Hi, next project for you: a hand-held repeater pipette, meaning the handle that works a disposable syringe tip. The labs we supply put the same dose into plates and racks of tubes all day, and refilling for every well wears out their hands. They want to fill once, set the dose, then give one press per well. No batteries. Left- and right-handed people share them, so one version has to suit both. Plan on 5,000 a year.

With our 5 mL tip it should give 100 to 500 µL in 100 µL steps, and at least 40 doses of 100 µL from one fill. Doses should repeat within 3 % at 100 µL, however people press. A press that can't give a full dose must not feel like one that did. Dispensing water should take no more than 25 N at the thumb; build the button and the filling control to carry that as well. A tip must stay put during filling, yet come out in a gloved hand with less than 40 N. The tips won't change: 11.3 mm bore, 50 mm of plunger travel, flange 21 mm across and 2 mm thick, barrel up to 18 mm (that's the 10 mL size). The plunger head is 7 mm across and 5 mm high on a 4.5 mm neck, and its top is 22 mm above the flange when empty. Only the tip touches the sample. The handle works at 4 to 40 °C and gets wiped with water or alcohol, never autoclaved.

Without a tip it has to fit a drawer slot of 225 x 85 x 65 mm and weigh 120 g at most. We're a plastics moulder, so keep each mould to two side slides at the very most. Assembly is by hand, with no shimming or adjusting of single units.

## Design

## From microlitres to millimetres

The 5 mL tip has a bore area of π/4 x 11.3² = 100 mm², so 100 µL is 1 mm of plunger travel. The range needs strokes of 1 to 5 mm. Forty doses and one priming press need 41 mm, and the tip offers 50. Three per cent of the smallest dose is 0.03 mm, which no thumb can judge and no hand-set stop will hold.

The load cases are 25 N down on the button, 25 N either way on the filling control, and a sideways pull on the tip.

## Three choices that fix the layout

| Choice | Option | Result |
|---|---|---|
| Moving the plunger | **Pawl on a 1 mm rack** | Each dose is a whole number of teeth |
| | Friction clutch, stepless | At friction 0.2, two pads need 25 / (2 x 0.2) = 63 N of clamping; 0.03 mm of slip uses up the tolerance |
| Setting the dose | **Notched cam on a central dial** | Always rests at a whole tooth; suits both hands |
| | Threaded stop | Can rest between two teeth, so the pawl may catch either |
| | Wheel on one side | Favours one hand |
| Holding the tip | **Sideways entry, sprung flange, locked plunger head** | Filling and removal pull in different directions |
| | Push in from below, snap on the head | Must hold 25 N in filling but let go below 40 N along the same line: too narrow a band |

The button and stem stand over the grip, the dial lies ahead of them, and the filling slider runs down the middle of the back.

## A dose that ignores the thumb

The button drives a carrier with a hinged pawl. At rest the pawl lies on two tongues of a stop sleeve, 1 mm proud of the rack's crests, so the rack is free for filling. In the first 1.8 mm of a press the pawl runs off the tongues and drops into a tooth. It then pushes until the carrier lands on a ledge in the front shell.

The ledge sets the end of the stroke and the tooth sets its length. The upper stop only has to bring the pawl to the right tooth. I estimate that it may be 0.4 mm out either way, to be confirmed on first parts. The ledge and the dial's post are in one moulding, so nothing needs shimming.

The pawl's pivot is 4.65 mm behind its tip, so load pulls it into the rack. At 25 N the tooth carries 25 / (0.55 x 3.9) = 12 MPa.

## Seven clicks

The dial's drum has seven V notches, 35° apart, each 1 mm higher than the last. Two springs hold the sleeve's nose in them. These are needed because the return spring stops pushing the sleeve up once the button moves. The flanks slope at 28° and meet in crests, so the dial falls to the nearest click. Seven steps give 100 to 700 µL. The dial's spoke meets the head's legs 2° beyond each end.

## The last short dose

Fixed teeth stand on both sides of the rack, with crests 0.4 mm deeper than the rack's roots. While a full dose remains, the rack keeps the pawl out of them. With less, the rack's end has passed below the pawl, which swings into the fixed teeth and blocks the button. The holder still has 0.5 mm below it after step 49, so the last full dose also ends on the carrier's ledge.

## Filling without jamming

The slider is pushed about 22.5 mm behind the tip's axis. The plunger holder has runners 42.5 mm long, so 25 N gives 25 x 22.5 / 42.5 = 13 N at each end. At friction 0.25 that costs 6.6 N, and the holder still slides. A sprung pad keeps it wherever it is left.

## Gripping the tip

The flange slides in from the back under a U-shaped leaf spring. The two legs together have a stiffness of 29 N/mm, and 0.45 mm of deflection gives 13 N. Two pips, 0.4 mm high, keep the flange in. On them the spring presses with 25 N, and their 25° exit slope gives 25 x (tan 42.5° + 0.25) = 29 N to pull out, at friction 0.32 on the pips and 0.25 under the spring.

A lever shuts the plunger head in its pocket. It is wider than the slot above the loading window, so it opens only with the slider down.

## Materials and moulds

At 5,000 a year, moulds suit the shaped plastic pieces. Cross holes are drilled in jigs, which saves slides.

| Pieces | Material | Process and what it asks |
|---|---|---|
| Front and rear shell | ABS | Moulded front to back; 2 mm walls, 1.2° draft; one slide for the front shell's shelf and post |
| Head | ABS | Moulded along the stem; drafted well |
| Scale plate, button | ABS | Two-plate moulds |
| Cap | ABS | Moulded; two slides free its hooks |
| Dial, collar, slider, lock lever, plunger holder | Acetal | Moulded; low friction; cored to even walls |
| Carrier | Acetal | Moulded round the stem; one slide |
| Stop sleeve | PBT-GF30 | Moulded; low shrinkage |
| Rack | PPS-GF40 | Moulded flat, all teeth in one cavity; low shrinkage for the pitch |
| Pawl | Stainless 420 | Metal injection moulded, hardened |
| Stem | Stainless 303 | Turned; groove and knurls |
| Flange spring | Stainless 301 strip | Blanked and bowed |
| Drag pad | Acetal rod | Sawn, tumbled |
| Five coil springs | Hard-drawn stainless 304 wire | Coiled, closed ends |

Bought parts are six tapping screws, an M4 washer and two 2 mm pins.

## Putting it together

1. Pin the pawl and its spring into the carrier. Fit rack, lever, drag spring and pad to the holder.
2. Lay the flange spring, sleeve with its springs, rack unit and pawl unit in the front shell.
3. Fit dial, washer and screw, then lower the head over the stem.
4. Drop in the return spring; press on collar and button with an anvil under the carrier's boss.
5. Close the rear shell with four screws, then screw on the slider.
6. Lay in the scale plate, snap on the cap and weigh water doses.

## Check against the brief

| Target | Verdict |
|---|---|
| 100 to 500 µL in 100 µL steps | Met: 100 to 700 µL |
| 40 doses of 100 µL | Met: 48 after priming |
| 3 % repeatability | Full presses to be tested by weighing. Missed when a press is let go early: it gives a short dose, and the next may be wrong too. Before release the carrier needs a full-stroke ratchet that still lets a blocked button return; the model does not have this ratchet yet |
| Short dose noticed | To be tested; the button blocks |
| 25 N at the thumb | To be tested; estimate 13 N, of which the return spring is 6.5 N |
| Button and slider carry 25 N | To be tested, above all a press on the button's front edge and the upward pull on the slider's single screw |
| Tip stays put in filling | To be tested; 13 N of hold against an estimated 10 N |
| Tip out below 40 N | To be tested; 29 N worked |
| 225 x 85 x 65 mm | Met: 204 x 74 x 57 mm at the highest setting |
| 120 g | Met: about 100 g |
| Both hands | Met: controls on the centre line |
| Tip fit | Met on the given sizes; measure a batch before cutting steel |
| Only the tip touches the sample | Met: the liquid stays below the tip's own plunger |
| 4 to 40 °C, alcohol | To be tested, above all the ABS round the screws |
| Two slides a mould | Met: the cap has two, no other more than one |
| No adjustment | To be tested: it rests on the 0.4 mm margin at the upper stop |

Weak spots still open:

- A 25 N pull on the slider lifts the flange (25 − 13) / 29 = 0.4 mm, level with the pips. Then only the locked plunger keeps the tip in. The pips must grow before release: at 0.5 mm they still catch the flange by about 0.1 mm, and the tip pulls out at (13 + 0.5 x 29) x 1.17 = 32 N.
- If just one tooth is lacking, the rack may be nudged about 0.1 mm, some 10 µL, before the button blocks.
- A part-full tip must be emptied before it can be changed. Whether the labs can work with this, and with the stray 10 µL, has yet to be asked of the buyer.
- The scale has ticks but no figures, so users must learn which tick gives which dose. The dial does not rest on the three short ticks between settings. The scale plate's mould must gain figures and lose the short ticks.

design.py (build123d, millimetres) builds the pieces and their assembly, and ends with product, the parts list, where each made piece names the folder of its shop programs. Its other words: bodies: what moves as one, the first standing still; joins: how the copies of a body hold; joints: a tree, each at 0 in the pose drawn; after: joints that move first; holds_by: the pair that keeps a setting, or hand, or load; loose: taken away before the rest moves; stops: copies that meet at the end of a range; followers: pushed along until they touch; springs: their two ends; order: each copy with the way it comes from, and how far; show: about six seconds of the product at work; stands: false if it is held, hung or bolted down; bends: pressed aside as the other moves; yearly: how many are made in a year; spec: the ratings, loads, sizes and flows of such a product. Part 1 of 2:

FILE: design.py
"""Handheld repeater pipette. The dial is at the front (-x), the shells part at x = 0, and the tip goes in from the back."""
from functools import cache
from math import asin, atan2, cos, degrees, hypot, pi, radians, sin, sqrt, tan

from build123d import *


DRAFT, SHELL_DRAFT, WALL, PLAY, CLOSE_PLAY = 0.6, 1.2, 2, 0.2, 0.1

# Dosing: one tooth more for each click, so 1 to 7 mm a press. A tooth is 1/50 of a tip: 100 microlitres with the 5 mL tip, of bore 11.3.
# A fill gives a priming step and 48 doses at 1, 8 at 5; less than a whole dose is blocked
PITCH, TOOTH_DEPTH, FILL, IDLE = 1, 0.6, 49, 1.8
RESERVE = 0.5  # left under the holder after the last step, so that this too ends on the carrier's stop
TRAVEL = FILL * PITCH + RESERVE
SETTINGS, SETTING, CLICK = 7, 4, 35  # the dial stands at its middle setting
SWING, RISE, STROKE = (SETTINGS - SETTING) * CLICK, (SETTINGS - SETTING) * PITCH, IDLE + SETTING * PITCH

# Shells
GRIP_HALF, GRIP_FRONT, GRIP_REAR, CROWN, FRONT_R, REAR_R = 14, 11.5, 7.5, 1.3, 5, 3
NECK_HALF, NECK_REAR, NECK_SIDE = 21.4, 12.8, 3.3
FLARE_Z, FLARE_H, COVE_R, SHELF_Z, SHELF_R, SHELF_T = 113, 10, 9, 141.2, 26, 2.4
RIBS, RIB_Z, RIB_PITCH, RIB_L, RIB_W, RIB_H = 9, 41.2, 9.2, 20, 0.7, 0.5
FOOT_FRONT, FOOT_HALF, FOOT_H, FOOT_SLOPE = 13, 16.5, 9.8, 12
EAR_Y, EAR_Z, EAR_R, EAR_FRONT, EAR_REAR, EAR_UP, EAR_DOWN = 22, 10.3, 6.5, 6.7, 3.3, 48.5, 28
EDGE_R, SEAM = 1.2, 0.3
EAR_SEAT, EAR_JOINT, EAR_WALL, EAR_BOSS = -3.6, -2, 1.8, 6.1
INNER_HALF, INNER_REAR = GRIP_HALF - WALL, GRIP_REAR - WALL
LIP_Z, LIP_T, RAIL_X, WINDOW_HALF, SLOT_HALF = (20, 110), 0.9, -6.5, 7.8, 4.8
SCREW_Y, SCREW_Z, SCREW_SEAT = 11.8, 131, 4.1  # upper screws
SCREW_D, PILOT, PILOT_FILLED, CLEAR, RECESS, BOSS = 2.9, 2.3, 2.5, 3.2, 6.4, 6

TIP_X, FLANGE_D, FLANGE_T, BARREL_D, HEAD_D, HEAD_H, NECK_D = -1, 21, 2, 18, 7, 5, 4.5
TIP_BORE, TIP_WALL = 11.3, 1  # the 5 mL tip, whose upper end stands behind the foot
TIP_IN, TIP_AWAY = 15, 17  # its way from there to the seat, and back until the lever swings clear
# The flange spring presses with 13 N, more than a fill pulls; the low groove keeps it elastic when it is flattened
GROOVE_Z, GROOVE_H, ROOF_Z = WALL + FLANGE_T - 0.45, 1.3, 7
PIP_H, PIP_L, PIP_SLOPE = 0.4, 1.3, 25  # the flange climbs this slope on its way out
LEAF_T, LEAF_R, LEAF_FRONT, LEAF_REAR, LEAF_HALF, LEAF_GAP, LEAF_BASE = 0.25, 3, 10.2, 6.2, 11.7, 7, 3

# Dial, scale and cap
DIAL_X, DIAL_Z, DIAL_R, DIAL_BORE, DIAL_H = -18.5, 141.6, 28.2, 26, 14.8
FLUTES, FLUTE_W, FLUTE_DEPTH, FLUTE_Z = 20, 3, 0.7, 2
POST_D, POST_H, HUB_R, HUB_BORE, DIAL_FLOAT, OVERRUN = 7, 11.4, 6.2, 9.6, 0.2, 2
DRUM_R, DRUM_H, CAM_Z, CAM_SLOPE, CAM_DIP = 11, 13, 148, 28, 1.1  # the sleeve dips by CAM_DIP between two clicks
COVER_Z, COVER_R, COVER_H, NOTCH_W, LIFT_TAB, CREASE = 156.8, 26.2, 3.4, 13.5, 13, 0.8
SCALE_Z, SCALE_R, SCALE_T, SECTOR, TICK_R, TICKS_A_CLICK = 158.8, 24.3, 2.5, 56, 13.2, 4
CAP_Z, CAP_R, CAP_T = 161.7, 10, 2.4
KEY_W, SPIGOT_H, HOOK_R, HOOK_W, HOOK_T, BARB, EYE_R = 2, 2.7, 7.9, 3, 1.05, 0.45, 8.8

# Tower, collar and button
TOWER_Z, TOWER_PLAN, SHOULDER_H, SKIRT_X, TOWER_DRAFT = 183, [(-10.7, 8.8), (5.5, 14), (9, 13.8)], 12, 1.8, 1
STEM_X, STEM_D, STEM_TAIL, WELL_Z, WELL_D = 5, 4, 7, 161, 9
LEG_X, LEG_T, LEG_W, LEG_TAIL = 0.15, 2.4, 6, 4.5
TIE_X, TIE_HALF, TIE_Z = (10.25, 11.6), 3.8, 138  # a tab of the skirt, on a peg of the rear shell
COLLAR_D, COLLAR_RIBS = 11, 8
COLLAR_Z, COLLAR_H, COLLAR_GRIP, COLLAR_SPIGOT = 178, 13, 3, 1.5
BUTTON_Z, BUTTON_H, PANEL_W, PANEL_H = 189.5, 11.2, 7.6, 4.6
BUTTON_WALL, BUTTON_GRIP = 1.6, 7
BUTTON_MIDDLE = ((-11, 5.4, 6.8), (13, 8.2, 13.4))  # front and rear: x, half width, height
BUTTON_WINGS = ((-10.2, 8.8, 4.2), (8.5, 13.8, 9.4))
STEP_Z = COLLAR_Z - STROKE - 1.5  # the collar stays clear of this step in the well

# Rack, sleeve, carrier and pawl
RACK_BACK, RACK_CREST, RACK_HALF, RACK_END, PAWL_END = -7.1, -4.1, 2, 0.65, 104
SLEEVE_FRONT, SLEEVE_PART, SLEEVE_HALF, TONGUE_X, TONGUE_T, RAMP, NOSE_R = -9.1, -6.3, 5.2, -3.1, 1.4, 60, 1.8
ARM_Z, ARM_T, SLEEVE_SPRING_Y, SMALL_SPRING_D = 117.5, 2.7, 9, 4
CARRIER_HALF, CARRIER_H, CARRIER_BOSS, CARRIER_WALL, BACK_X = 6, 20, 7.5, 1.6, INNER_REAR - CLOSE_PLAY
PAWL_X, PAWL_L, PAWL_HALF, PAWL_HUB, PAWL_NOSE, PAWL_SPRING_Z, PAWL_SEAT = 0, 13, 4.2, 2.6, 2.8, 6, 0.6
PIN_D, PIN_FREE, PAWL_PIN_L, LEVER_PIN_L = 2, 2.1, 12, 20  # both pins are pushed in by hand and shut in by the shells
# Last-dose lock: fixed teeth lie beside the rack, deeper than its roots. If the rack's end is below the place where the pawl drops,
# the pawl swings on into them and the button is blocked
LOCK_X, LOCK_Z = RACK_CREST - 1, PAWL_END + 0.6
LOCK_TOP = LOCK_Z + SETTINGS * PITCH
PAWL_TIP = RACK_CREST - TOOTH_DEPTH + 0.05 - PAWL_X
PAWL_OUT, PAWL_IN, PAWL_LOCKED = (degrees(asin(-x / hypot(PAWL_TIP, PAWL_L))) for x in (TONGUE_X - PAWL_X, PAWL_TIP, LOCK_X - TOOTH_DEPTH - PAWL_X))
PAWL_LIFT = PAWL_IN - PAWL_OUT
CARRIER_Z = PAWL_END + STROKE
TONGUE_Z = CARRIER_Z - 0.7  # so that, with the play taken up, the pawl passes the crests 0.6 above the tooth that it catches
TONGUE_L = LOCK_TOP + RISE + CAM_DIP + PLAY - TONGUE_Z
STEM_Z = CARRIER_Z + CARRIER_H + CARRIER_BOSS
STEM_L, KNURL_L = COLLAR_Z + COLLAR_H + BUTTON_GRIP - STEM_Z, BUTTON_GRIP + COLLAR_GRIP
ANCHOR_Z, ANCHOR_W, ANCHOR_D = -5, 1.5, 3

# Plunger holder and lock lever, as they stand with the tip full
HOLDER_Z, HOLDER_H, HOLDER_HALF, HOLDER_FRONT, HOLDER_PART = 68.5, 30.5, 5.4, RAIL_X + PLAY, TIP_X - HEAD_D / 2
POCKET_HALF, WING_Z, DRAG_Z, SOCKET_Z, RACK_SCREW_Z, WEB_X = HEAD_D / 2 + 0.1, 14.5, 17.8, 21.5, 25.8, (2.6, 4.2)
RUNNER_Y, RUNNER_Z, WING_HALF = (9.3, 11.3), ROOF_Z + TRAVEL - HOLDER_Z, 11.65  # the runners are nearly twice as long as the slider's reach, so the holder doesn't cock
LEVER_X, LEVER_Z, LEVER_T, LEVER_BACK, LEVER_SWING, CATCH, CATCH_SLOPE = 2.5, 12.5, 1.4, 1.1, 90, 0.35, 25
TAIL_X, TAIL_DROP, TAIL_T, TAIL_HALF = 11, 9, 2.2, 4
PAD_D, PAD_L, DRAG_SPRING_L, DRAG_X = 4, 6.5, 6.5, WALL - GRIP_FRONT + 0.03
HOLDER_TOP = HOLDER_Z + HOLDER_H
LEDGE_Z = HOLDER_TOP + WALL  # one ledge of the front shell ends the fill below it and the dosing stroke above it
CARRIER_FOOT = PAWL_END - LEDGE_Z + 0.1  # 0.1 for the draft of both faces
WINDOW_Z = HOLDER_Z - TRAVEL + LEVER_Z + 3

# Filling slider
TAB_Z, TAB_T, TAB_HALF, TAB_END, SLIDER_X, GUSSET_H = 106, 8, 10, 27.5, GRIP_REAR + PLAY, 4

LEAF_SLOPES = [degrees(atan2(GROOVE_H - LEAF_T, run)) for run in (LEAF_FRONT, LEAF_REAR)]
LEG_LEAN = tan(radians(DRAFT))
LEG_CORNER = (LEG_X - DIAL_X - LEG_LEAN * (COVER_Z - SCREW_Z), SCREW_Y + LEG_W / 2 + LEG_LEAN * (COVER_Z - SCREW_Z))
SPOKE = 180 - SWING - OVERRUN - degrees(atan2(LEG_CORNER[1], LEG_CORNER[0]))
HOOK_L = CAP_Z - DIAL_Z - DIAL_H + WALL
BASE = (Align.CENTER, Align.CENTER, Align.MIN)


def polar(radius, angle, x=0):
    return (x + radius * cos(radians(angle)), radius * sin(radians(angle)))


def drafted(sketch, amount, angle=DRAFT):
    """The sketch extruded with draft: it narrows on its way, or widens if the angle is negative."""
    solids = []
    for face in sketch.faces():
        way = face.normal_at() * (1 if amount > 0 else -1)
        prism = Solid.extrude(face, way * abs(amount))
        walls = [f for f in prism.faces() if abs(f.normal_at().dot(way)) < 0.5]
        solids.append(prism.draft(walls, Plane(face.center(), z_dir=way), angle))
    return solids


def pull(part, amount, angle=DRAFT, mode=Mode.ADD):
    """Extrudes the part's last sketch with draft."""
    faces, part.pending_faces, part.pending_face_planes = part.pending_faces, [], []
    add(drafted(Sketch(faces), amount, angle), mode=mode)


def rib(tip, root, ys, zs, angle=DRAFT):
    """A rib or pocket along x. Its sizes hold at the tip and it widens toward the root."""
    face = Face.make_rect(ys[1] - ys[0], zs[1] - zs[0], Plane((tip, sum(ys) / 2, sum(zs) / 2), (0, 1, 0), (1, 0, 0)))
    return drafted(face, root - tip, -angle)


def ribs(tip, root, ys, zs, angle=DRAFT):
    """The same on both sides."""
    return rib(tip, root, ys, zs, angle) + rib(tip, root, (-ys[1], -ys[0]), zs, angle)


def pegs(tip, root, d, places, angle=DRAFT):
    """Bosses or holes along x at (y, z), d across at the tip."""
    with BuildSketch(Plane.YZ.offset(tip)) as circles:
        with Locations(places):
            Circle(d / 2)
    return drafted(circles.sketch, root - tip, -angle)


def both(y, z):
    return [(y, z), (-y, z)]


def wedge(radius, half_angle, towards=0):
    """A sector about the origin, for a sketch."""
    with BuildSketch() as sector:
        with BuildLine():
            arc = CenterArc((0, 0), radius, towards - half_angle, 2 * half_angle)
            Polyline(arc @ 1, (0, 0), arc @ 0)
        make_face()
    return sector.sketch


def shell_section(way, z, flare, inset, cove=0):
    """Outline of the front (way -1) or rear (way 1) shell at height z, from the grip (flare 0) to the neck (flare 1). It runs past the seam."""
    grip = (GRIP_HALF, GRIP_REAR, GRIP_REAR) if way > 0 else (GRIP_HALF, GRIP_FRONT - CROWN, GRIP_FRONT)
    neck = (NECK_HALF, NECK_SIDE, NECK_REAR) if way > 0 else (NECK_HALF, NECK_SIDE, GRIP_FRONT + cove)
    half, side, depth = (a + (b - a) * flare for a, b in zip(grip, neck))
    lean = tan(radians(SHELL_DRAFT))
    past, corner = (-4 * way, half + 4 * lean), (side * way, half - side * lean)
    with BuildSketch(Plane.XY.offset(z)) as section:
        with BuildLine():
            Polyline(corner, past, (past[0], -past[1]), (corner[0], -corner[1]))
            if depth > side:
                ThreePointArc((corner[0], -corner[1]), (depth * way, 0), corner)
            else:
                Line((corner[0], -corner[1]), corner)
        make_face()
        fillet([v for v in section.vertices() if v.X * way > 0], REAR_R if way > 0 else FRONT_R)
        if inset:
            offset(amount=-inset, kind=Kind.INTERSECTION)
    return section.sketch.face()


@cache
def trunk(way, inset, z0, z1):
    """Grip and neck of one shell, less an inset, from z0 to z1; the front one always ends at SHELF_Z - WALL, inside the shelf."""
    start, steps = FLARE_Z + 0.4 * inset, [k / 8 for k in range(9)]
    cove_z = SHELF_Z - WALL - COVE_R + 0.3 if way < 0 else z1
    with BuildPart() as body:
        extrude(shell_section(way, z0, 0, inset), start - z0, dir=(0, 0, 1))
        loft([shell_section(way, start + FLARE_H * t, (1 - cos(pi * t)) / 2, inset) for t in steps])
        extrude(shell_section(way, start + FLARE_H, 1, inset), cove_z - start - FLARE_H, dir=(0, 0, 1))
        if way < 0:
            rises = [(COVE_R - 0.3) * sin(1.2 * t) / sin(1.2) for t in steps]
            loft([shell_section(way, cove_z + h, 1, inset, COVE_R + inset - sqrt((COVE_R + inset) ** 2 - h * h)) for h in rises])
    return body.part


def ears(inset=0):
    """Outline of both ears, on the seam."""
    apex = Vector(EAR_Y, EAR_Z) + Vector(polar(EAR_R / sin(radians(EAR_UP + EAR_DOWN) / 2), (EAR_DOWN - EAR_UP) / 2))
    top = (INNER_HALF, apex.Y + (apex.X - INNER_HALF) * tan(radians(EAR_UP)))
    low = (INNER_HALF, apex.Y - (apex.X - INNER_HALF) * tan(radians(EAR_DOWN)))
    with BuildSketch(Plane.YZ) as outline:
        Polygon(low, (apex.X, apex.Y), top, align=None)
        fillet(outline.vertices().sort_by(Axis.X)[-1], EAR_R)
        if inset:
            offset(amount=-inset, kind=Kind.INTERSECTION)
        mirror(about=Plane.YZ)
    return outline.sketch


def sole(way):
    return Plane((0, 0, 0), z_dir=(-way * tan(radians(DRAFT)), 0, 1))


SHELF_UNDERSIDE = Plane((DIAL_X - SHELF_R, 0, SHELF_Z - SHELF_T), z_dir=(tan(radians(0.8)), 0, 1))


def tip_groove(end):
    """The stepped groove for the tip's flange and the flange spring, from x = end to the seam."""
    past = -1 if end > 0 else 1
    return (rib(end, past, (-FLANGE_D / 2 - PLAY, FLANGE_D / 2 + PLAY), (WALL, GROOVE_Z + 0.5))
            + rib(end, past, (-LEAF_HALF - PLAY, LEAF_HALF + PLAY), (GROOVE_Z + 0.05, GROOVE_Z + GROOVE_H)))


def tooth_gaps(crest, first, count, half):
    """Gaps of a ratchet that faces the back, flat flanks up. The top one is open above."""
    with BuildSketch(Plane.XZ) as gaps:
        with Locations([(crest, first + k * PITCH) for k in range(count - 1)]):
            Polygon((-TOOTH_DEPTH, 0), (0.05, 0), (0.05, 0.9 * PITCH), (-TOOTH_DEPTH, 0.1 * PITCH), align=None)
        with Locations((crest - TOOTH_DEPTH, first + (count - 1) * PITCH)):
            Rectangle(1, 2 * PITCH, align=(Align.MIN, Align.MIN))
    return extrude(gaps.sketch, half, both=True, mode=Mode.PRIVATE)


@cache
def front_room():
    """The hollow of the front shell, with its ribs and bosses standing in it"""
    root, rack_bed, rack_side = -GRIP_FRONT - COVE_R, RACK_BACK - CLOSE_PLAY, RACK_HALF + 0.15
    with BuildPart() as room:
        add(trunk(-1, WALL, 0, SHELF_Z))
        add(rib(root, 4, (-NECK_HALF, NECK_HALF), (ROOF_Z + 0.15, SHELF_Z - WALL - 0.3)), mode=Mode.INTERSECT)  # its floor is the holder's bottom stop
        add(drafted(ears(EAR_WALL), EAR_WALL - EAR_FRONT, SHELL_DRAFT))
        add(ribs(WALL - FOOT_FRONT, 1, (INNER_HALF + 1.2, FOOT_HALF - 1.7), (WALL + 0.5, FOOT_H - 1.4)))
        add(ribs(RAIL_X, root, (RUNNER_Y[0], RUNNER_Y[0] + 1.1), (ROOF_Z - 1, LEDGE_Z - 1)), mode=Mode.SUBTRACT)  # rails of the holder
        add(ribs(RAIL_X, root, (SLEEVE_HALF + PLAY, SLEEVE_HALF + 1.4), (LEDGE_Z - 1, SHELF_Z)), mode=Mode.SUBTRACT)  # rails of the sleeve
        add(rib(0, root, (-GRIP_HALF, GRIP_HALF), (HOLDER_TOP + 0.07, LEDGE_Z - 0.05)), mode=Mode.SUBTRACT)  # ledge
        add(rib(rack_bed, 1, (-rack_side, rack_side), (HOLDER_TOP - 1, LEDGE_Z + 1)))
        add(rib(rack_bed, root, (-0.6, 0.6), (LEDGE_Z - 1, LOCK_TOP)), mode=Mode.SUBTRACT)  # backs the rack under the pawl
        add(ribs(LOCK_X, root, (rack_side + 0.03, PAWL_HALF), (LEDGE_Z - 1, LOCK_TOP)), mode=Mode.SUBTRACT)  # guide the rack and carry the lock's teeth
        add(tooth_gaps(LOCK_X, LOCK_Z, SETTINGS, PAWL_HALF + 0.5))
        add(pegs(LEG_X, root, BOSS, both(SCREW_Y, SCREW_Z)), mode=Mode.SUBTRACT)
        add(pegs(EAR_JOINT, root, 2 * EAR_R - 2, both(EAR_Y, EAR_Z)), mode=Mode.SUBTRACT)
        add(rib(SLEEVE_FRONT - PLAY, 1, (-SLEEVE_HALF - 0.1, SLEEVE_HALF + 0.1), (SHELF_Z - 3, SHELF_Z + 0.5)))  # sleeve guide
        add(tip_groove(TIP_X - FLANGE_D / 2))
        add(rib(TIP_X - WINDOW_HALF, 1, (-WINDOW_HALF, WINDOW_HALF), (GROOVE_Z + 0.5, ROOF_Z + 1)))
        with Locations((TIP_X, 0, -1)):
            Cylinder(BARREL_D / 2 + 0.1, WALL + 1.5, align=BASE)
            Box(3, BARREL_D + PLAY, WALL + 1.5, align=(Align.MIN, Align.CENTER, Align.MIN))
    return room.part


def make_front_shell():
    with BuildPart() as foot:
        add(rib(-FOOT_FRONT, 0, (-FOOT_HALF, FOOT_HALF), (-3, 2 * FOOT_H), SHELL_DRAFT))
        split(bisect_by=Plane((-FOOT_FRONT, 0, FOOT_H), z_dir=(-tan(radians(FOOT_SLOPE)), 0, 1)), keep=Keep.BOTTOM)
        fillet([e for e in foot.edges() if e.center().X < -1 and e.center().Z > 0], 1.8)
    with BuildPart() as body:
        add(drafted(ears(), -EAR_FRONT, SHELL_DRAFT))
        fillet([e for e in body.edges().group_by(Axis.X)[0] if abs(e.center().Y) > GRIP_HALF], EDGE_R)
        lugs, grip = body.part, trunk(-1, 0, -2, SHELF_Z)
        add(grip)
        split(bisect_by=Plane.YZ, keep=Keep.BOTTOM)
        split(bisect_by=sole(-1))
        fillet([e for e in new_edges(lugs, grip, combined=body.part) if e.center().X < -0.1 and 1 < e.center().Z < RIB_Z], EDGE_R)
    with BuildPart() as grip_ribs:
        with BuildSketch(Plane.YZ.offset(-GRIP_FRONT - RIB_H - 0.1)):
            with Locations([(0, RIB_Z + k * RIB_PITCH) for k in range(RIBS)]):
                SlotOverall(RIB_L, RIB_W)
        pull(grip_ribs, 2.2, -15)
        with Locations((-RIB_H, 0, 0)):
            add(extrude(shell_section(-1, ROOF_Z, 0, 0), SHELF_Z, dir=(0, 0, 1), mode=Mode.PRIVATE), mode=Mode.INTERSECT)
    with BuildPart() as shelf:
        with BuildSketch(Plane.XY.offset(SHELF_Z)):
            with Locations((DIAL_X, 0)):
                Circle(SHELF_R)
            add(shell_section(-1, 0, 1, 0, COVE_R / 2))
        extrude(amount=-4)
        split(bisect_by=SHELF_UNDERSIDE)
        with BuildSketch(Plane.XZ.shift_origin((DIAL_X + 3, 0, SHELF_Z))):  # the rim's lower round fades at the sides
            with BuildLine():
                bowl = ThreePointArc((SHELF_R + 3.3, 0), (SHELF_R + 2.2, -1.7), (SHELF_R - 0.5, -3))
                Polyline(bowl @ 1, (SHELF_R - 0.5, -5), (SHELF_R + 5, -5), (SHELF_R + 5, 0), bowl @ 0)
            make_face()
        revolve(axis=Axis((DIAL_X + 3, 0, 0), (0, 0, 1)), mode=Mode.SUBTRACT)
    with BuildPart() as shell:
        add([body.part, foot.part, grip_ribs.part, shelf.part])
        split(bisect_by=Plane.YZ, keep=Keep.BOTTOM)
        split(bisect_by=sole(-1))
        add(front_room(), mode=Mode.SUBTRACT)
        add(ribs(1.4, 0, (INNER_HALF + 0.03, INNER_HALF + LIP_T), LIP_Z))  # lips that back the rear shell against the hand's grip
        add(pegs(LEG_X, -1, BOSS, both(SCREW_Y, SCREW_Z)))
        add(pegs(-6.6, 1, PILOT - 0.1, both(SCREW_Y, SCREW_Z)), mode=Mode.SUBTRACT)
        add(pegs(EAR_SEAT, -EAR_FRONT - 1, RECESS, both(EAR_Y, EAR_Z), 2), mode=Mode.SUBTRACT)
        add(pegs(EAR_SEAT - 1, 0, CLEAR, both(EAR_Y, EAR_Z), 0), mode=Mode.SUBTRACT)
        # Dial post
        with BuildSketch(Plane((DIAL_X, 0, SHELF_Z))):
            Circle(POST_D / 2)
        pull(shell, POST_H)
        with BuildSketch(Plane((DIAL_X, 0, SHELF_Z + POST_H))):
            Circle(1.4)
        pull(shell, -POST_H, mode=Mode.SUBTRACT)
    return shell.part


@cache
def rear_room():
    """The hollow of the rear shell, with its ribs and bosses standing in it"""
    root = NECK_REAR + 1
    with BuildPart() as room:
        add(trunk(1, WALL, ROOF_Z, SHELF_Z + 1))
        add(drafted(ears(EAR_WALL), EAR_REAR - EAR_WALL, SHELL_DRAFT))
        add(ribs(0, root, (CARRIER_HALF + PLAY, CARRIER_HALF + 1.4), (LEDGE_Z + 1, SHELF_Z - 3)), mode=Mode.SUBTRACT)  # carrier guides, over the pawl's pin
        add(ribs(INNER_REAR, root, (4.5, CARRIER_HALF + 1), (FLARE_Z, SHELF_Z - 4)), mode=Mode.SUBTRACT)
        add(pegs(LEG_X + LEG_T, root, RECESS + 2.8, both(SCREW_Y, SCREW_Z)), mode=Mode.SUBTRACT)
        add(ribs(LEG_X + LEG_T, root, (CARRIER_HALF + 1, SCREW_Y), (SCREW_Z - 2, SCREW_Z + 2)), mode=Mode.SUBTRACT)
        add(pegs(-1, root, 2 * EAR_R - 2, both(EAR_Y, EAR_Z)), mode=Mode.SUBTRACT)
        add(ribs(1.6, -1, (INNER_HALF - 0.5, INNER_HALF + LIP_T + 0.04), (LIP_Z[0] - PLAY, LIP_Z[1] + PLAY)))
        add(rib(TIE_X[1], 0, (-TIE_HALF - 0.1, TIE_HALF + 0.1), (TIE_Z - LEG_TAIL - 0.3, SHELF_Z + 0.5)))
        add(pegs(TIE_X[0], root, CLEAR - 0.05, [(0, TIE_Z)], 2), mode=Mode.SUBTRACT)
        add(tip_groove(INNER_REAR))
        add(rib(INNER_REAR, -1, (-WINDOW_HALF, WINDOW_HALF), (GROOVE_Z + 0.5, ROOF_Z + 1)))
        add(rib(INNER_REAR, -1, (-BARREL_D / 2 - 0.1, BARREL_D / 2 + 0.1), (-1, WALL + 1)))
    return room.part


def make_rear_shell():
    with BuildPart() as lugs:
        add(drafted(ears(), EAR_REAR, SHELL_DRAFT))
        fillet([e for e in lugs.edges().group_by(Axis.X)[-1] if abs(e.center().Y) > GRIP_HALF], EDGE_R)
        add(pegs(EAR_BOSS, 1, BOSS, both(EAR_Y, EAR_Z), SHELL_DRAFT))  # domes over the screws' points
        fillet(lugs.edges().group_by(Axis.X)[-1], WALL)
    with BuildPart() as land:  # set back, so that the seam shows as a fine groove
        add([trunk(1, SEAM, -2, SHELF_Z), *drafted(ears(SEAM), 1, 0.1)])
        Box(SEAM, 80, 400, align=(Align.MIN, Align.CENTER, Align.CENTER), mode=Mode.INTERSECT)
    with BuildPart() as shell:
        add([trunk(1, 0, -2, SHELF_Z), lugs.part])
        split(bisect_by=Plane.YZ.offset(SEAM))
        add(land.part)
        split(bisect_by=sole(1))
        add(rear_room(), mode=Mode.SUBTRACT)
        add(pegs(EAR_JOINT, SEAM, BOSS, both(EAR_Y, EAR_Z)))
        add(pegs(EAR_BOSS - 1.1, EAR_JOINT, PILOT - 0.1, both(EAR_Y, EAR_Z)), mode=Mode.SUBTRACT)
        add(pegs(SCREW_SEAT, NECK_REAR, RECESS - 0.4, both(SCREW_Y, SCREW_Z)), mode=Mode.SUBTRACT)
        add(pegs(SCREW_SEAT + 1, 0, CLEAR, both(SCREW_Y, SCREW_Z), 0), mode=Mode.SUBTRACT)
        # Openings for slider, lever and plunger, barrel and flange; the flange clicks over two pips. The slot is narrower than the lever,
        # which opens only in the window below it, with the slider down; the window's edge shuts a lever that was left ajar
        add(rib(INNER_REAR, GRIP_REAR + 1, (-SLOT_HALF, SLOT_HALF), (WINDOW_Z - 1, HOLDER_TOP + 0.5), 3), mode=Mode.SUBTRACT)
        add(rib(INNER_REAR, GRIP_REAR + 1, (-WINDOW_HALF, WINDOW_HALF), (WALL, WINDOW_Z), 3), mode=Mode.SUBTRACT)
        add(rib(INNER_REAR, GRIP_REAR + 1, (-BARREL_D / 2 - 0.1, BARREL_D / 2 + 0.1), (-1, WALL + 1), 15), mode=Mode.SUBTRACT)
        add(rib(INNER_REAR, GRIP_REAR + 1, (-FLANGE_D / 2 - PLAY, FLANGE_D / 2 + PLAY), (WALL + PIP_H, WALL + PIP_H + FLANGE_T + PLAY), 15), mode=Mode.SUBTRACT)
        with BuildSketch(Plane.XZ.offset(-BARREL_D / 2 - PLAY), Plane.XZ.offset(FLANGE_D / 2 + 2 * PLAY)):
            foot, run = INNER_REAR - PIP_L, 1 / tan(radians(PIP_SLOPE))
            Polygon((foot - 0.1 * run, WALL - 0.1), (INNER_REAR, WALL - 0.1), (INNER_REAR, WALL + PIP_H), (foot + PIP_H * run, WALL + PIP_H), align=None)
        extrude(amount=(BARREL_D - FLANGE_D) / 2 - PLAY)
    return shell.part


def tower_section(z, spread, inset):
    """Outline of the head at height z, from the tower (spread 0) to the shoulders (spread 1)."""
    inner = CAP_R + 0.4
    shoulder = [polar(inner, SECTOR, DIAL_X), polar(NECK_HALF / sin(radians(SECTOR)), SECTOR, DIAL_X), (NECK_SIDE, NECK_HALF)]
    right = [(a[0] + (b[0] - a[0]) * spread, a[1] + (b[1] - a[1]) * spread) for a, b in zip(TOWER_PLAN, shoulder)]
    left = [(x, -y) for x, y in right]
    with BuildSketch(Plane.XY.offset(z)) as section:
        with BuildLine():
            Polyline(*left)
            ThreePointArc(left[2], (NECK_REAR, 0), right[2])
            Polyline(*right[::-1])
            ThreePointArc(right[0], (DIAL_X + inner, 0), left[0])
        make_face()
        fillet(section.vertices(), 2.8)
        if back := inset + (z - SHELF_Z) * tan(radians(TOWER_DRAFT)):
            offset(amount=-back, kind=Kind.INTERSECTION)
    return section.sketch.face()


@cache
def tower(inset):
    start = COVER_Z + COVER_H - 0.7 * inset
    sections = [tower_section(start + SHOULDER_H * (0.3 * t + 0.7 * t**3), (1 + cos(pi * t)) / 2, inset) for t in (k / 12 for k in range(13))]
    with BuildPart() as body:
        add(drafted(sections[0], SHELF_Z - start, -TOWER_DRAFT))
        loft(sections)
        add(drafted(sections[-1], TOWER_Z - inset - start - SHOULDER_H, TOWER_DRAFT))
        if not inset:
            fillet(body.edges().group_by(Axis.Z)[-1], WALL)
    return body.part


def legs(top):
    """The head's two legs, which pass inside the dial ring and stop its spoke"""
    grow = 2 * LEG_LEAN * LEG_TAIL
    with BuildSketch(Plane.XY.offset(SCREW_Z - LEG_TAIL)) as feet:
        with Locations((LEG_X + LEG_T / 2, SCREW_Y)):
            Rectangle(LEG_T - grow, LEG_W - grow)
        chamfer(feet.vertices().sort_by(Axis((0, 0, 0), (1, 1, 0)))[-1], 1)
    leg = drafted(feet.sketch, top - SCREW_Z + LEG_TAIL, -DRAFT)[0]
    return [leg, leg.mirror(Plane.XZ)]


@cache
def head_room():
    """The hollow of the head, with the spring well standing in it"""
    with BuildPart() as room:
        add(tower(WALL))
        with BuildSketch(Plane((DIAL_X, 0, COVER_Z))):
            Circle(DIAL_R + 0.3)
        pull(room, TOWER_Z - COVER_Z, mode=Mode.INTERSECT)
        with BuildSketch(Plane((STEM_X, 0, WELL_Z - WALL))):
            Circle(WELL_D / 2 + 1.6)
            Rectangle(10, 7, align=(Align.MIN, Align.CENTER))
        pull(room, TOWER_Z - WELL_Z + WALL, -DRAFT, Mode.SUBTRACT)
        with BuildSketch(Plane((STEM_X, 0, STEP_Z - WALL))):
            Circle(COLLAR_D / 2 + 1.6)
            Rectangle(10, 9, align=(Align.MIN, Align.CENTER))
        pull(room, TOWER_Z - STEP_Z + WALL, -DRAFT, Mode.SUBTRACT)
        add(legs(TOWER_Z), mode=Mode.SUBTRACT)
        with BuildSketch(Plane((DIAL_X, 0, COVER_Z))):
            Circle(DIAL_R + 0.3)
            with Locations((SKIRT_X - DIAL_X, 0)):
                Rectangle(40, 70, align=(Align.MAX, Align.CENTER))
        pull(room, SHELF_Z - COVER_Z - 1, -DRAFT)
    return room.part


def make_head(drilled=True):
    with BuildPart() as head:
        with BuildSketch(Plane((DIAL_X, 0, COVER_Z))):
            Circle(COVER_R)
        pull(head, COVER_H, 2)
        fillet(head.edges().group_by(Axis.Z)[-1], 0.5)
        with BuildSketch(Plane((DIAL_X, 0, SCALE_Z))):  # seat of the scale plate
            Circle(SCALE_R + PLAY)
        extrude(amount=COVER_H, mode=Mode.SUBTRACT)
        with BuildSketch(Plane.YZ.offset(DIAL_X)):  # notch for a fingernail
            with Locations((0, SCALE_Z)):
                Polygon((-NOTCH_W / 2, 0), (NOTCH_W / 2, 0), (NOTCH_W / 2 + WALL, WALL), (-NOTCH_W / 2 - WALL, WALL), align=None)
        extrude(amount=-COVER_R - 1, mode=Mode.SUBTRACT)
        add(tower(0))
        with BuildSketch(Plane((DIAL_X, 0, COVER_Z))):  # a crease at each end of the rim
            with PolarLocations(COVER_R, 2, -SECTOR, 2 * SECTOR, endpoint=True):
                RegularPolygon(CREASE, 4)
        pull(head, 2 * COVER_H, -DRAFT, Mode.SUBTRACT)
        add(head_room(), mode=Mode.SUBTRACT)
        add(legs(COVER_Z))
        with BuildSketch(Plane((TIE_X[0], 0, SHELF_Z))):  # ties the skirt down, so that the head can't nod
            Rectangle(TIE_X[1] - TIE_X[0], 2 * TIE_HALF, align=(Align.MIN, Align.CENTER))
        pull(head, TIE_Z - LEG_TAIL - SHELF_Z)
        with BuildSketch(Plane((STEM_X, 0, WELL_Z))):
            Circle(WELL_D / 2 - 0.05)
        pull(head, TOWER_Z - WELL_Z + 1, -0.5, Mode.SUBTRACT)
        with BuildSketch(Plane((STEM_X, 0, STEP_Z))):
            Circle(COLLAR_D / 2 + 0.1)
        pull(head, TOWER_Z - STEP_Z + 1, -0.5, Mode.SUBTRACT)
        with Locations((STEM_X, 0, TOWER_Z - 1)):  # lead-in for the collar
            Cone(COLLAR_D / 2, COLLAR_D / 2 + 1, 2, align=BASE, mode=Mode.SUBTRACT)
        with Locations((STEM_X, 0, WELL_Z - 1)):
            Cylinder(2.15, WALL + 0.5, mode=Mode.SUBTRACT)
        with Locations((DIAL_X, 0, COVER_Z)):
            Cylinder(EYE_R, 2 * COVER_H, mode=Mode.SUBTRACT)
        if drilled:
            add(pegs(-1, 4, CLEAR, both(SCREW_Y, SCREW_Z), 0) + pegs(TIE_X[0] - 1, NECK_REAR, CLEAR, [(0, TIE_Z)], 0), mode=Mode.SUBTRACT)
    return head.part


def make_dial():
    deck, shoulder, top, slope = DIAL_H - WALL, SHELF_Z + POST_H - DIAL_Z, CAP_Z - DIAL_Z, radians(CAM_SLOPE)
    foot, apex = SHELF_Z + DIAL_FLOAT - DIAL_Z, CAM_Z - DIAL_Z + NOSE_R / cos(slope) - NOSE_R
    # Cam and detent in one: the drum's lower edge has a V for each setting, each one tooth higher. The flanks meet in crests,
    # so the sleeve's nose turns the dial to the nearest click from wherever it is let go
    with BuildPart() as drum:
        with BuildSketch(Plane.XY.offset(DIAL_H)):
            Circle(DRUM_R)
            Circle(DRUM_R - WALL - PLAY, mode=Mode.SUBTRACT)
        pull(drum, -DRUM_H, 1)
        flank = SLEEVE_HALF + 1.5
        for k in range(1 - SETTING, 1 + SETTINGS - SETTING):
            with BuildSketch(Plane((0, 0, apex + k * PITCH), x_dir=polar(1, k * CLICK + 90), z_dir=polar(1, k * CLICK))):
                Polygon((0, 0), (-flank, -flank * tan(slope)), (-flank - 1, -DIAL_H), (flank + 1, -DIAL_H), (flank, -flank * tan(slope)), align=None)
            extrude(amount=DRUM_R + 1, mode=Mode.SUBTRACT)
    with BuildPart() as dial:
        with BuildSketch(Plane.XZ):
            Polygon((DIAL_BORE + 0.3, 0), (DIAL_R - 0.6, 0), (DIAL_R, 1), (DIAL_R - PLAY, DIAL_H - 1), (DIAL_R - 1.1, DIAL_H), (DIAL_BORE, DIAL_H), align=None)
        revolve()
        with BuildSketch(Plane.XY.offset(FLUTE_Z)):
            with PolarLocations(DIAL_R - FLUTE_DEPTH + 1, FLUTES, 180 / FLUTES):
                Trapezoid(FLUTE_W + 1.2, 2, 65, rotation=90)
        pull(dial, DIAL_H, -0.8, Mode.SUBTRACT)
        with Locations((*polar(DIAL_R + 3.75, 180 + 360 / FLUTES), 3.2)):  # the index dot is shallow enough to strip
            Sphere(4, mode=Mode.SUBTRACT)
        # Spoke and hub
        with BuildSketch(Plane.XY.offset(deck)):
            add(wedge(DIAL_BORE + 0.5, SPOKE, 180))
            Circle(DRUM_R - 1)
            with GridLocations(0, HOOK_R + HUB_R - 0.4, 1, 2):  # windows for the cap's hooks
                Rectangle(HOOK_W + 2 * PLAY, HOOK_R - HUB_R + 0.5, mode=Mode.SUBTRACT)
        extrude(amount=WALL)
        add(drum.part)
        with BuildSketch(Plane.XY.offset(deck)):
            Circle(HUB_R)
        pull(dial, foot - deck)
        with BuildSketch(Plane.XY.offset(deck)):
            with PolarLocations((DRUM_R + DIAL_BORE) / 2, 2, 158, 88):
                Rectangle(DIAL_BORE - DRUM_R + 1.6, 1.3)
        pull(dial, -4)
        with BuildSketch(Plane.XY.offset(deck)):
            Circle(HUB_R)
        pull(dial, top - deck)
        with BuildSketch(Plane.XY.offset(foot)):
            Circle(POST_D / 2 + 0.1)
        pull(dial, shoulder - foot, mode=Mode.SUBTRACT)
        with BuildSketch(Plane.XY.offset(shoulder)):
            Circle(HUB_BORE / 2 - 0.15)
        pull(dial, top - shoulder, -DRAFT, Mode.SUBTRACT)
        with BuildSketch(Plane.XY.offset(top)):
            Circle(HUB_BORE / 2)
            Rectangle(HUB_R + 1, KEY_W + 0.1, align=(Align.MAX, Align.CENTER))
        extrude(amount=-SPIGOT_H - 0.1, mode=Mode.SUBTRACT)
    return dial.part


def make_scale_plate():
    with BuildPart() as plate:
        with BuildSketch():
            add(wedge(SCALE_R, 180 - SECTOR - 0.4, 180))
            Circle(CAP_R + PLAY)
            Circle(EYE_R, mode=Mode.SUBTRACT)
        extrude(amount=SCALE_T)
        fillet([e for e in plate.edges().group_by(Axis.Z)[-1] if e.length > pi * SCALE_R], 0.5)
        with BuildSketch():  # lifting tab
            add(wedge(SCALE_R + 1, LIFT_TAB, 180))
            Circle(SCALE_R - 1, mode=Mode.SUBTRACT)
        extrude(amount=SCALE_T - 0.8)
        with BuildSketch(Plane.XY.offset(SCALE_T)):
            add(wedge(TICK_R + 0.2, SWING + 1.5, 180))
            Circle(TICK_R - 0.2, mode=Mode.SUBTRACT)
            with PolarLocations(TICK_R, (SETTINGS - 1) * TICKS_A_CLICK + 1, 180 - SWING, 2 * SWING, endpoint=True):
                Rectangle(1.6, 0.4, align=(Align.MIN, Align.CENTER))
            with PolarLocations(TICK_R, SETTINGS, 180 - SWING, 2 * SWING, endpoint=True):
                Rectangle(3, 0.5, align=(Align.MIN, Align.CENTER))
        extrude(amount=-0.5, mode=Mode.SUBTRACT)
    return plate.part


def make_cap():
    with BuildPart() as cap:
        Cylinder(CAP_R, CAP_T, align=BASE)
        fillet(cap.edges().group_by(Axis.Z)[-1], 0.6)
        with PolarLocations(CAP_R + 0.9, 5, 240, 300):
            Cylinder(1.2, CAP_T, align=BASE, mode=Mode.SUBTRACT)
        with BuildSketch():  # pointer
            Polygon((0.5 - CAP_R, -1.2), (0.5 - CAP_R, 1.2), (-CAP_R - 1.5, 0.3), (-CAP_R - 1.5, -0.3), align=None)
        extrude(amount=1)
        with BuildSketch():  # spigot, key and two hooks; their barbs slope both ways, so lifting the scale plate's tab pops the cap off
            Circle(HUB_BORE / 2 - 0.08)
            Rectangle(HUB_R, KEY_W, align=(Align.MAX, Align.CENTER))
            Circle(HUB_BORE / 2 - 1.2, mode=Mode.SUBTRACT)
        extrude(amount=-SPIGOT_H)
        with BuildSketch():
            with GridLocations(0, 2 * HOOK_R - HOOK_T, 1, 2):
                Rectangle(HOOK_W, HOOK_T)
        pull(cap, -HOOK_L - 2, 0.5)
        with BuildSketch(Plane.YZ):
            Polygon((HOOK_R - 0.5, -HOOK_L), (HOOK_R - 0.5, -HOOK_L - 2), (HOOK_R - 0.2, -HOOK_L - 2), (HOOK_R + BARB, -HOOK_L - 0.8),
                    (HOOK_R + BARB, -HOOK_L - 0.4), (HOOK_R, -HOOK_L), align=None)
            mirror(about=Plane.YZ)
        extrude(amount=HOOK_W / 2 - 0.1, both=True)
    return cap.part


def button_block(ends, inset):
    """One wedge of the button, less an inset."""
    (x0, half0, h0), (x1, half1, h1) = ends
    with BuildPart() as block:
        with BuildSketch():
            Polygon((x0, -half0), (x1, -half1), (x1, half1), (x0, half0), align=None)
            if inset:
                offset(amount=-inset, kind=Kind.INTERSECTION)
        pull(block, BUTTON_H - inset, 1.5)
        split(bisect_by=Plane((x0, 0, h0 - inset), z_dir=(h0 - h1, 0, x1 - x0)), keep=Keep.BOTTOM)
        if not inset:
            fillet([e for e in block.edges() if e.center().Z > 0.1], EDGE_R)
    return block.part


def make_button():
    seat = COLLAR_Z + COLLAR_H - BUTTON_Z
    with BuildPart() as room:  # hollow below, round a boss that is pressed on the stem's knurl until the stem bottoms
        add([button_block(BUTTON_MIDDLE, BUTTON_WALL), button_block(BUTTON_WINGS, BUTTON_WALL)])
        with BuildSketch(Plane((STEM_X, 0, seat))):
            Circle(STEM_D / 2 + WALL)
        pull(room, BUTTON_H, -DRAFT, Mode.SUBTRACT)
    with BuildPart() as panel:  # raised on the nose
        with BuildSketch(Plane.YZ.offset(BUTTON_MIDDLE[0][0] + 0.5)) as outline:
            Trapezoid(PANEL_W, PANEL_H, 88, align=(Align.CENTER, Align.MIN))
            fillet(outline.vertices().group_by(Axis.Y)[-1], 1)
        extrude(amount=-1)
        split(bisect_by=Plane((BUTTON_MIDDLE[0][0] - 0.25, 0, 0), z_dir=(1, 0, -tan(radians(1.5)))))
    with BuildPart() as button:
        wedges = button_block(BUTTON_MIDDLE, 0), button_block(BUTTON_WINGS, 0)
        add(wedges)
        fillet([e for e in new_edges(*wedges, combined=button.part) if e.center().Z > 0.1], 0.6)
        add(panel.part)
        add(room.part, mode=Mode.SUBTRACT)
        with BuildSketch(Plane((STEM_X, 0, seat))):
            Circle(STEM_D / 2 + 0.015)
        pull(button, BUTTON_GRIP, 0.5, Mode.SUBTRACT)
    return button.part


def make_collar():
    """Pressed on the stem's knurl, it guides the button in the tower. Its face at z = 0 takes the return spring, round a spigot."""
    with BuildPart() as collar:
        with BuildSketch(Plane.XY.offset(COLLAR_H)):
            Circle(COLLAR_D / 2 - 0.05)
            with PolarLocations(COLLAR_D / 2, COLLAR_RIBS, 180 / COLLAR_RIBS):
                Rectangle(2, 2.2, mode=Mode.SUBTRACT)
        pull(collar, -COLLAR_H, 0.5)
        with BuildSketch():
            Circle(WELL_D / 2 - 1)
        pull(collar, -COLLAR_SPIGOT, 5)
        Cylinder(STEM_D / 2 - 0.02, COLLAR_H, align=BASE, mode=Mode.SUBTRACT)
        with BuildSketch(Plane.XY.offset(-COLLAR_SPIGOT)):
            Circle(STEM_D / 2 + PLAY)
        pull(collar, COLLAR_H + COLLAR_SPIGOT - COLLAR_GRIP, mode=Mode.SUBTRACT)
    return collar.part


def make_stem():
    """Knurled and grooved below z = 0, where the carrier is moulded round it; knurled straight at the top"""
    r = STEM_D / 2
    with BuildPart() as stem:
        with BuildSketch(Plane.XZ):
            Polygon((0, -STEM_TAIL), (r - 0.5, -STEM_TAIL), (r, 0.5 - STEM_TAIL), (r, STEM_L - 0.5), (r - 0.5, STEM_L), (0, STEM_L), align=None)
            with Locations((ANCHOR_D / 2, ANCHOR_Z)):
                Rectangle(r, ANCHOR_W, align=(Align.MIN, Align.MIN), mode=Mode.SUBTRACT)
        revolve()
    return stem.part


def make_carrier(drilled=True):
    """A channel that carries the pawl; its foot ends the stroke on the ledge; z = 0 is level with the pawl's tip as it lies in a tooth"""
    front, wall = TONGUE_X + CLOSE_PLAY, BACK_X - CARRIER_WALL
    with BuildPart() as carrier:
        with BuildSketch(Plane.YZ.offset(BACK_X)):
            with Locations((0, -CARRIER_FOOT)):
                Rectangle(2 * CARRIER_HALF, CARRIER_H + CARRIER_FOOT, align=(Align.CENTER, Align.MIN))
        pull(carrier, front - BACK_X)
        add(rib(wall, front - 1, (-PAWL_HALF - PLAY, PAWL_HALF + PLAY), (-CARRIER_FOOT - 1, CARRIER_H - WALL)), mode=Mode.SUBTRACT)
        add(pegs(wall - 1.5, wall, 2.2, [(0, PAWL_L - PAWL_SPRING_Z)]))
        with BuildSketch(Plane((STEM_X, 0, CARRIER_H - WALL))):
            Circle(STEM_D / 2 + CARRIER_WALL)
        pull(carrier, CARRIER_BOSS + WALL)
        with Locations((STEM_X, 0, CARRIER_H + CARRIER_BOSS)):
            add(make_stem(), mode=Mode.SUBTRACT)
        if drilled:
            with Locations(Plane.XZ * Pos(PAWL_X, PAWL_L)):
                Hole(PIN_D / 2)
    return carrier.part


def make_pawl():
    """About its pin, as it lies in a tooth. The pin is behind the teeth, so load pulls the pawl in"""
    seat = (-PAWL_SPRING_Z - 1.7, -PAWL_SPRING_Z + 1.7)
    with BuildSketch(Plane.XZ) as outline:
        Polygon((PAWL_TIP, -PAWL_L), (-0.4, -PAWL_L), (0.2, seat[0]), (-PAWL_SEAT, seat[0]), (-PAWL_SEAT, seat[1]), (0.6, seat[1]), (1.6, 0),
                (-PAWL_HUB + 0.3, 0), (PAWL_TIP + PAWL_NOSE, 0.1 + PAWL_NOSE / tan(radians(RAMP)) - PAWL_L), (PAWL_TIP, 0.1 - PAWL_L), align=None)
        Circle(PAWL_HUB)
    with BuildPart() as pawl:
        add(drafted(outline.sketch, PAWL_HALF, 0.5) + drafted(outline.sketch, -PAWL_HALF, 0.5))
        with Locations(Plane.XZ):
            Hole(PIN_FREE / 2)
    return pawl.part


def tongue_relief():
    """The room in front of the sleeve's tongues, where the lock's teeth pass."""
    return rib(TONGUE_X - TONGUE_T, SLEEVE_FRONT - 1, (-SLEEVE_HALF - 1, SLEEVE_HALF + 1), (-3, TONGUE_L))


def make_sleeve():
    """Clicks into the cam with its nose; its lugs are the carrier's upper stop and its tongues lift the pawl; z = 0 is the top of their ramp"""
    nose, lug, arm, web = CAM_Z - TONGUE_Z - 0.01, CARRIER_Z + CARRIER_H - TONGUE_Z, ARM_Z - TONGUE_Z, RACK_BACK - PLAY
    with BuildPart() as sleeve:
        with BuildSketch(Plane.YZ.offset(SLEEVE_PART)) as body:
            with Locations((0, -1.5)):
                Rectangle(2 * SLEEVE_HALF, nose - 1.5, align=(Align.CENTER, Align.MIN))
        pull(sleeve, SLEEVE_FRONT - SLEEVE_PART)
        chamfer(sleeve.faces().sort_by(Axis.X)[0].edges().filter_by(Axis.Z), 0.7)
        add(drafted(body.sketch, TONGUE_X - SLEEVE_PART))
        split(bisect_by=Plane((TONGUE_X, 0, 0), z_dir=(-1, 0, tan(radians(RAMP)))))
        add(tongue_relief(), mode=Mode.SUBTRACT)
        add(rib(1, TONGUE_X, (-SLEEVE_HALF + 0.1, SLEEVE_HALF - 0.1), (lug - 0.04, lug + 6)))
        with BuildSketch(Plane.YZ.offset(SLEEVE_FRONT)):
            with Locations((0, nose - 2 * NOSE_R)):
                SlotOverall(4 * NOSE_R, 2 * NOSE_R, rotation=90)
        extrude(amount=web - SLEEVE_FRONT)
        with BuildSketch(Plane.YZ.offset(SLEEVE_PART)):  # arms and pegs for the two springs
            with Locations((0, arm)):
                Rectangle(2 * SLEEVE_SPRING_Y + SMALL_SPRING_D, 2.5, align=(Align.CENTER, Align.MIN))
            with Locations(both(SLEEVE_SPRING_Y, arm)):
                Rectangle(1.6, 12, align=(Align.CENTER, Align.MAX))
        extrude(amount=ARM_T)
        add(rib(web, 2, (-RACK_HALF - PLAY, RACK_HALF + PLAY), (-3, nose + 1)), mode=Mode.SUBTRACT)
    return sleeve.part

def make_rack():
    """Teeth face the back, flat flank up; it ends just above the last; z = 0 is its screw"""
    first, foot = PAWL_END - HOLDER_Z - RACK_SCREW_Z, SOCKET_Z - RACK_SCREW_Z
    top = first + FILL * PITCH + RACK_END
    with BuildPart() as rack:
        with BuildSketch(Plane.YZ.offset(RACK_BACK)) as bar:
            Rectangle(2 * RACK_HALF, top, align=(Align.CENTER, Align.MIN))
            chamfer(bar.vertices().group_by(Axis.Y)[-1], 0.4)
        pull(rack, RACK_CREST - RACK_BACK)
        split(bisect_by=Plane((RACK_BACK, 0, top - 1), z_dir=(2, 0, -1)))  # leads the top end past the sleeve and the dial's drum
        add(tooth_gaps(RACK_CREST, first, FILL + 1, RACK_HALF + 1), mode=Mode.SUBTRACT)
        add(rib(WEB_X[0], RACK_BACK, (-POCKET_HALF + 0.1, POCKET_HALF - 0.1), (foot, -foot)))
        add(pegs(RACK_BACK + 1.6, WEB_X[0], PILOT_FILLED - 0.05, [(0, 0)], 0.5), mode=Mode.SUBTRACT)
    return rack.part


def make_holder(drilled=True):
    """Takes the tip's plunger head in a pocket, over a lip; z = 0 is the lip's underside"""
    roof, jaw = WALL + HEAD_H + 0.1, LEVER_X + LEVER_BACK - 0.05
    with BuildPart() as holder:
        with BuildSketch(Plane.YZ.offset(HOLDER_PART)) as walls:
            with Locations((RUNNER_Y[0], RUNNER_Z)):
                Rectangle(RUNNER_Y[1] - RUNNER_Y[0], HOLDER_H - RUNNER_Z, align=(Align.MIN, Align.MIN))
            Rectangle(2 * HOLDER_HALF, HOLDER_H, align=(Align.CENTER, Align.MIN))
            mirror(about=Plane.YZ)
        pull(holder, BACK_X - HOLDER_PART, 0.8)
        chamfer([e for e in holder.edges().group_by(Axis.X)[-1] if abs(e.center().Y) > RUNNER_Y[1] - 0.5], 0.5)
        with BuildSketch(Plane.YZ.offset(HOLDER_PART)):  # the side guides are at the front, where a grip can't bend the shell's walls in
            with Locations((RUNNER_Y[0], RUNNER_Z)):
                Rectangle(WING_HALF - RUNNER_Y[0], HOLDER_H - RUNNER_Z, align=(Align.MIN, Align.MIN))
            mirror(about=Plane.YZ)
            add(walls.sketch_local)
            with Locations((0, WING_Z)):
                Rectangle(2 * WING_HALF, HOLDER_H - WING_Z, align=(Align.CENTER, Align.MIN))
        extrude(amount=HOLDER_FRONT - HOLDER_PART)
        with BuildSketch(Plane.XZ):  # room for the lever's back
            Polygon((jaw, -1), (BACK_X + 1, -1), (BACK_X + 1, LEVER_Z + 0.1), (jaw, LEVER_Z - 2.7), align=None)
        extrude(amount=WINDOW_HALF, both=True, mode=Mode.SUBTRACT)
        with BuildSketch():  # ramps for the lever's click
            with Locations(Location((HOLDER_PART, HOLDER_HALF), -90 + CATCH_SLOPE)):
                Rectangle(1.2, 3, align=(Align.MAX, Align.MAX))
            mirror(about=Plane.XZ)
        extrude(amount=WING_Z, mode=Mode.SUBTRACT)
        pocket = (-POCKET_HALF, POCKET_HALF)
        add(rib(HOLDER_PART, BACK_X + 1, pocket, (WALL, roof)), mode=Mode.SUBTRACT)
        add(rib(TIP_X - NECK_D / 2 - 0.1, BACK_X + 1, (-NECK_D / 2 - 0.1, NECK_D / 2 + 0.1), (-1, WALL + 1), 2), mode=Mode.SUBTRACT)
        add(rib(jaw - 1.2, jaw + 0.1, (0.1 - POCKET_HALF, POCKET_HALF - 0.1), (WALL + 0.05, roof - 0.05), 25), mode=Mode.SUBTRACT)  # lead-in
        add(rib(HOLDER_PART, BACK_X + 1, pocket, (roof + WALL, WING_Z)), mode=Mode.SUBTRACT)
        add(rib(WEB_X[0], HOLDER_FRONT - 1, pocket, (SOCKET_Z, HOLDER_H + 1)), mode=Mode.SUBTRACT)  # socket of the rack
        add(rib(WEB_X[1], BACK_X + 1, pocket, (SOCKET_Z, HOLDER_H + 1)), mode=Mode.SUBTRACT)  # seat of the slider
        add(rib(WEB_X[1], WEB_X[0], (-WALL, WALL), (HOLDER_H - 1, HOLDER_H)))  # flat on which the gate is trimmed
        add(pegs(0, BACK_X, CLEAR, [(0, RACK_SCREW_Z)], 0), mode=Mode.SUBTRACT)
        add(pegs(DRAG_X + 1, HOLDER_FRONT, PAD_D + 2.8, [(0, DRAG_Z)]))
        add(pegs(DRAG_X + PAD_L + DRAG_SPRING_L, DRAG_X, PAD_D + 0.1, [(0, DRAG_Z)], 0.5), mode=Mode.SUBTRACT)
        if drilled:
            with Locations(Plane.XZ * Pos(LEVER_X, LEVER_Z)):
                Hole(PIN_D / 2)
    return holder.part


def make_lever(drilled=True):
    """A clip about its pin. Shut, its pad closes the pocket and its beads click behind the holder's ramps;
    the beads' upper ends never leave the holder's sides, so it stays open. Its tail lies in the slot and is pulled
    to the back, across the holder's way, so the drag keeps the holder down meanwhile"""
    inner, back, slope = HOLDER_HALF + PLAY, LEVER_BACK + LEVER_T, tan(radians(CATCH_SLOPE))
    bead, bead_half = HOLDER_PART - LEVER_X - CATCH / slope, (CATCH + PLAY + 0.1) / slope
    front, pad, tail = bead - bead_half - 0.05, TIP_X + HEAD_D / 2 + 0.1 - LEVER_X, TAIL_X - LEVER_X - back
    floor = Plane.XY.offset(-LEVER_Z)
    with BuildPart() as lever:
        with BuildSketch(floor):
            with Locations((front, inner + LEVER_T / 2), (front, -inner - LEVER_T / 2)):
                Rectangle(back - front, LEVER_T, align=(Align.MIN, Align.CENTER))
            with Locations((bead, inner + 0.1), (bead, -inner - 0.1)):
                Polygon((-bead_half, 0), (0, -bead_half * slope), (bead_half, 0), (0, bead_half * slope), align=None)
        pull(lever, LEVER_Z + 3, 0.5)
        with BuildSketch(Plane.XZ) as side:
            Polygon((front - 1, -LEVER_Z), (back, -LEVER_Z), (back, back), (-2, back), (front - 1, 1), align=None)
            fillet(side.vertices().group_by(Axis.Y)[-1], 2.2)
        extrude(amount=WINDOW_HALF, both=True, mode=Mode.INTERSECT)
        with BuildSketch(floor):  # the back's top edge lands on the holder at a quarter turn
            with Locations((LEVER_BACK, 0)):
                Rectangle(LEVER_T, 2 * (inner + LEVER_T), align=(Align.MIN, Align.CENTER))
        pull(lever, LEVER_Z - BACK_X + LEVER_X, 0.5)
        with BuildSketch(floor):
            with Locations((pad, 0)):
                Rectangle(LEVER_BACK + 0.5 - pad, 1.6, align=(Align.MIN, Align.CENTER))
        pull(lever, WALL + HEAD_H - 1.2, 0.5)
        with BuildSketch(Plane.XZ.shift_origin((back, 0, -LEVER_Z))):
            Polygon((-LEVER_T, 0), (tail - TAIL_T, -TAIL_DROP), (tail, -TAIL_DROP), (tail, 0.8 - TAIL_DROP), (-0.1, 2), (-LEVER_T + 0.1, 2), align=None)
        extrude(amount=TAIL_HALF, both=True)
        if drilled:
            with Locations(Plane.XZ):
                Hole(PIN_FREE / 2)
    return lever.part
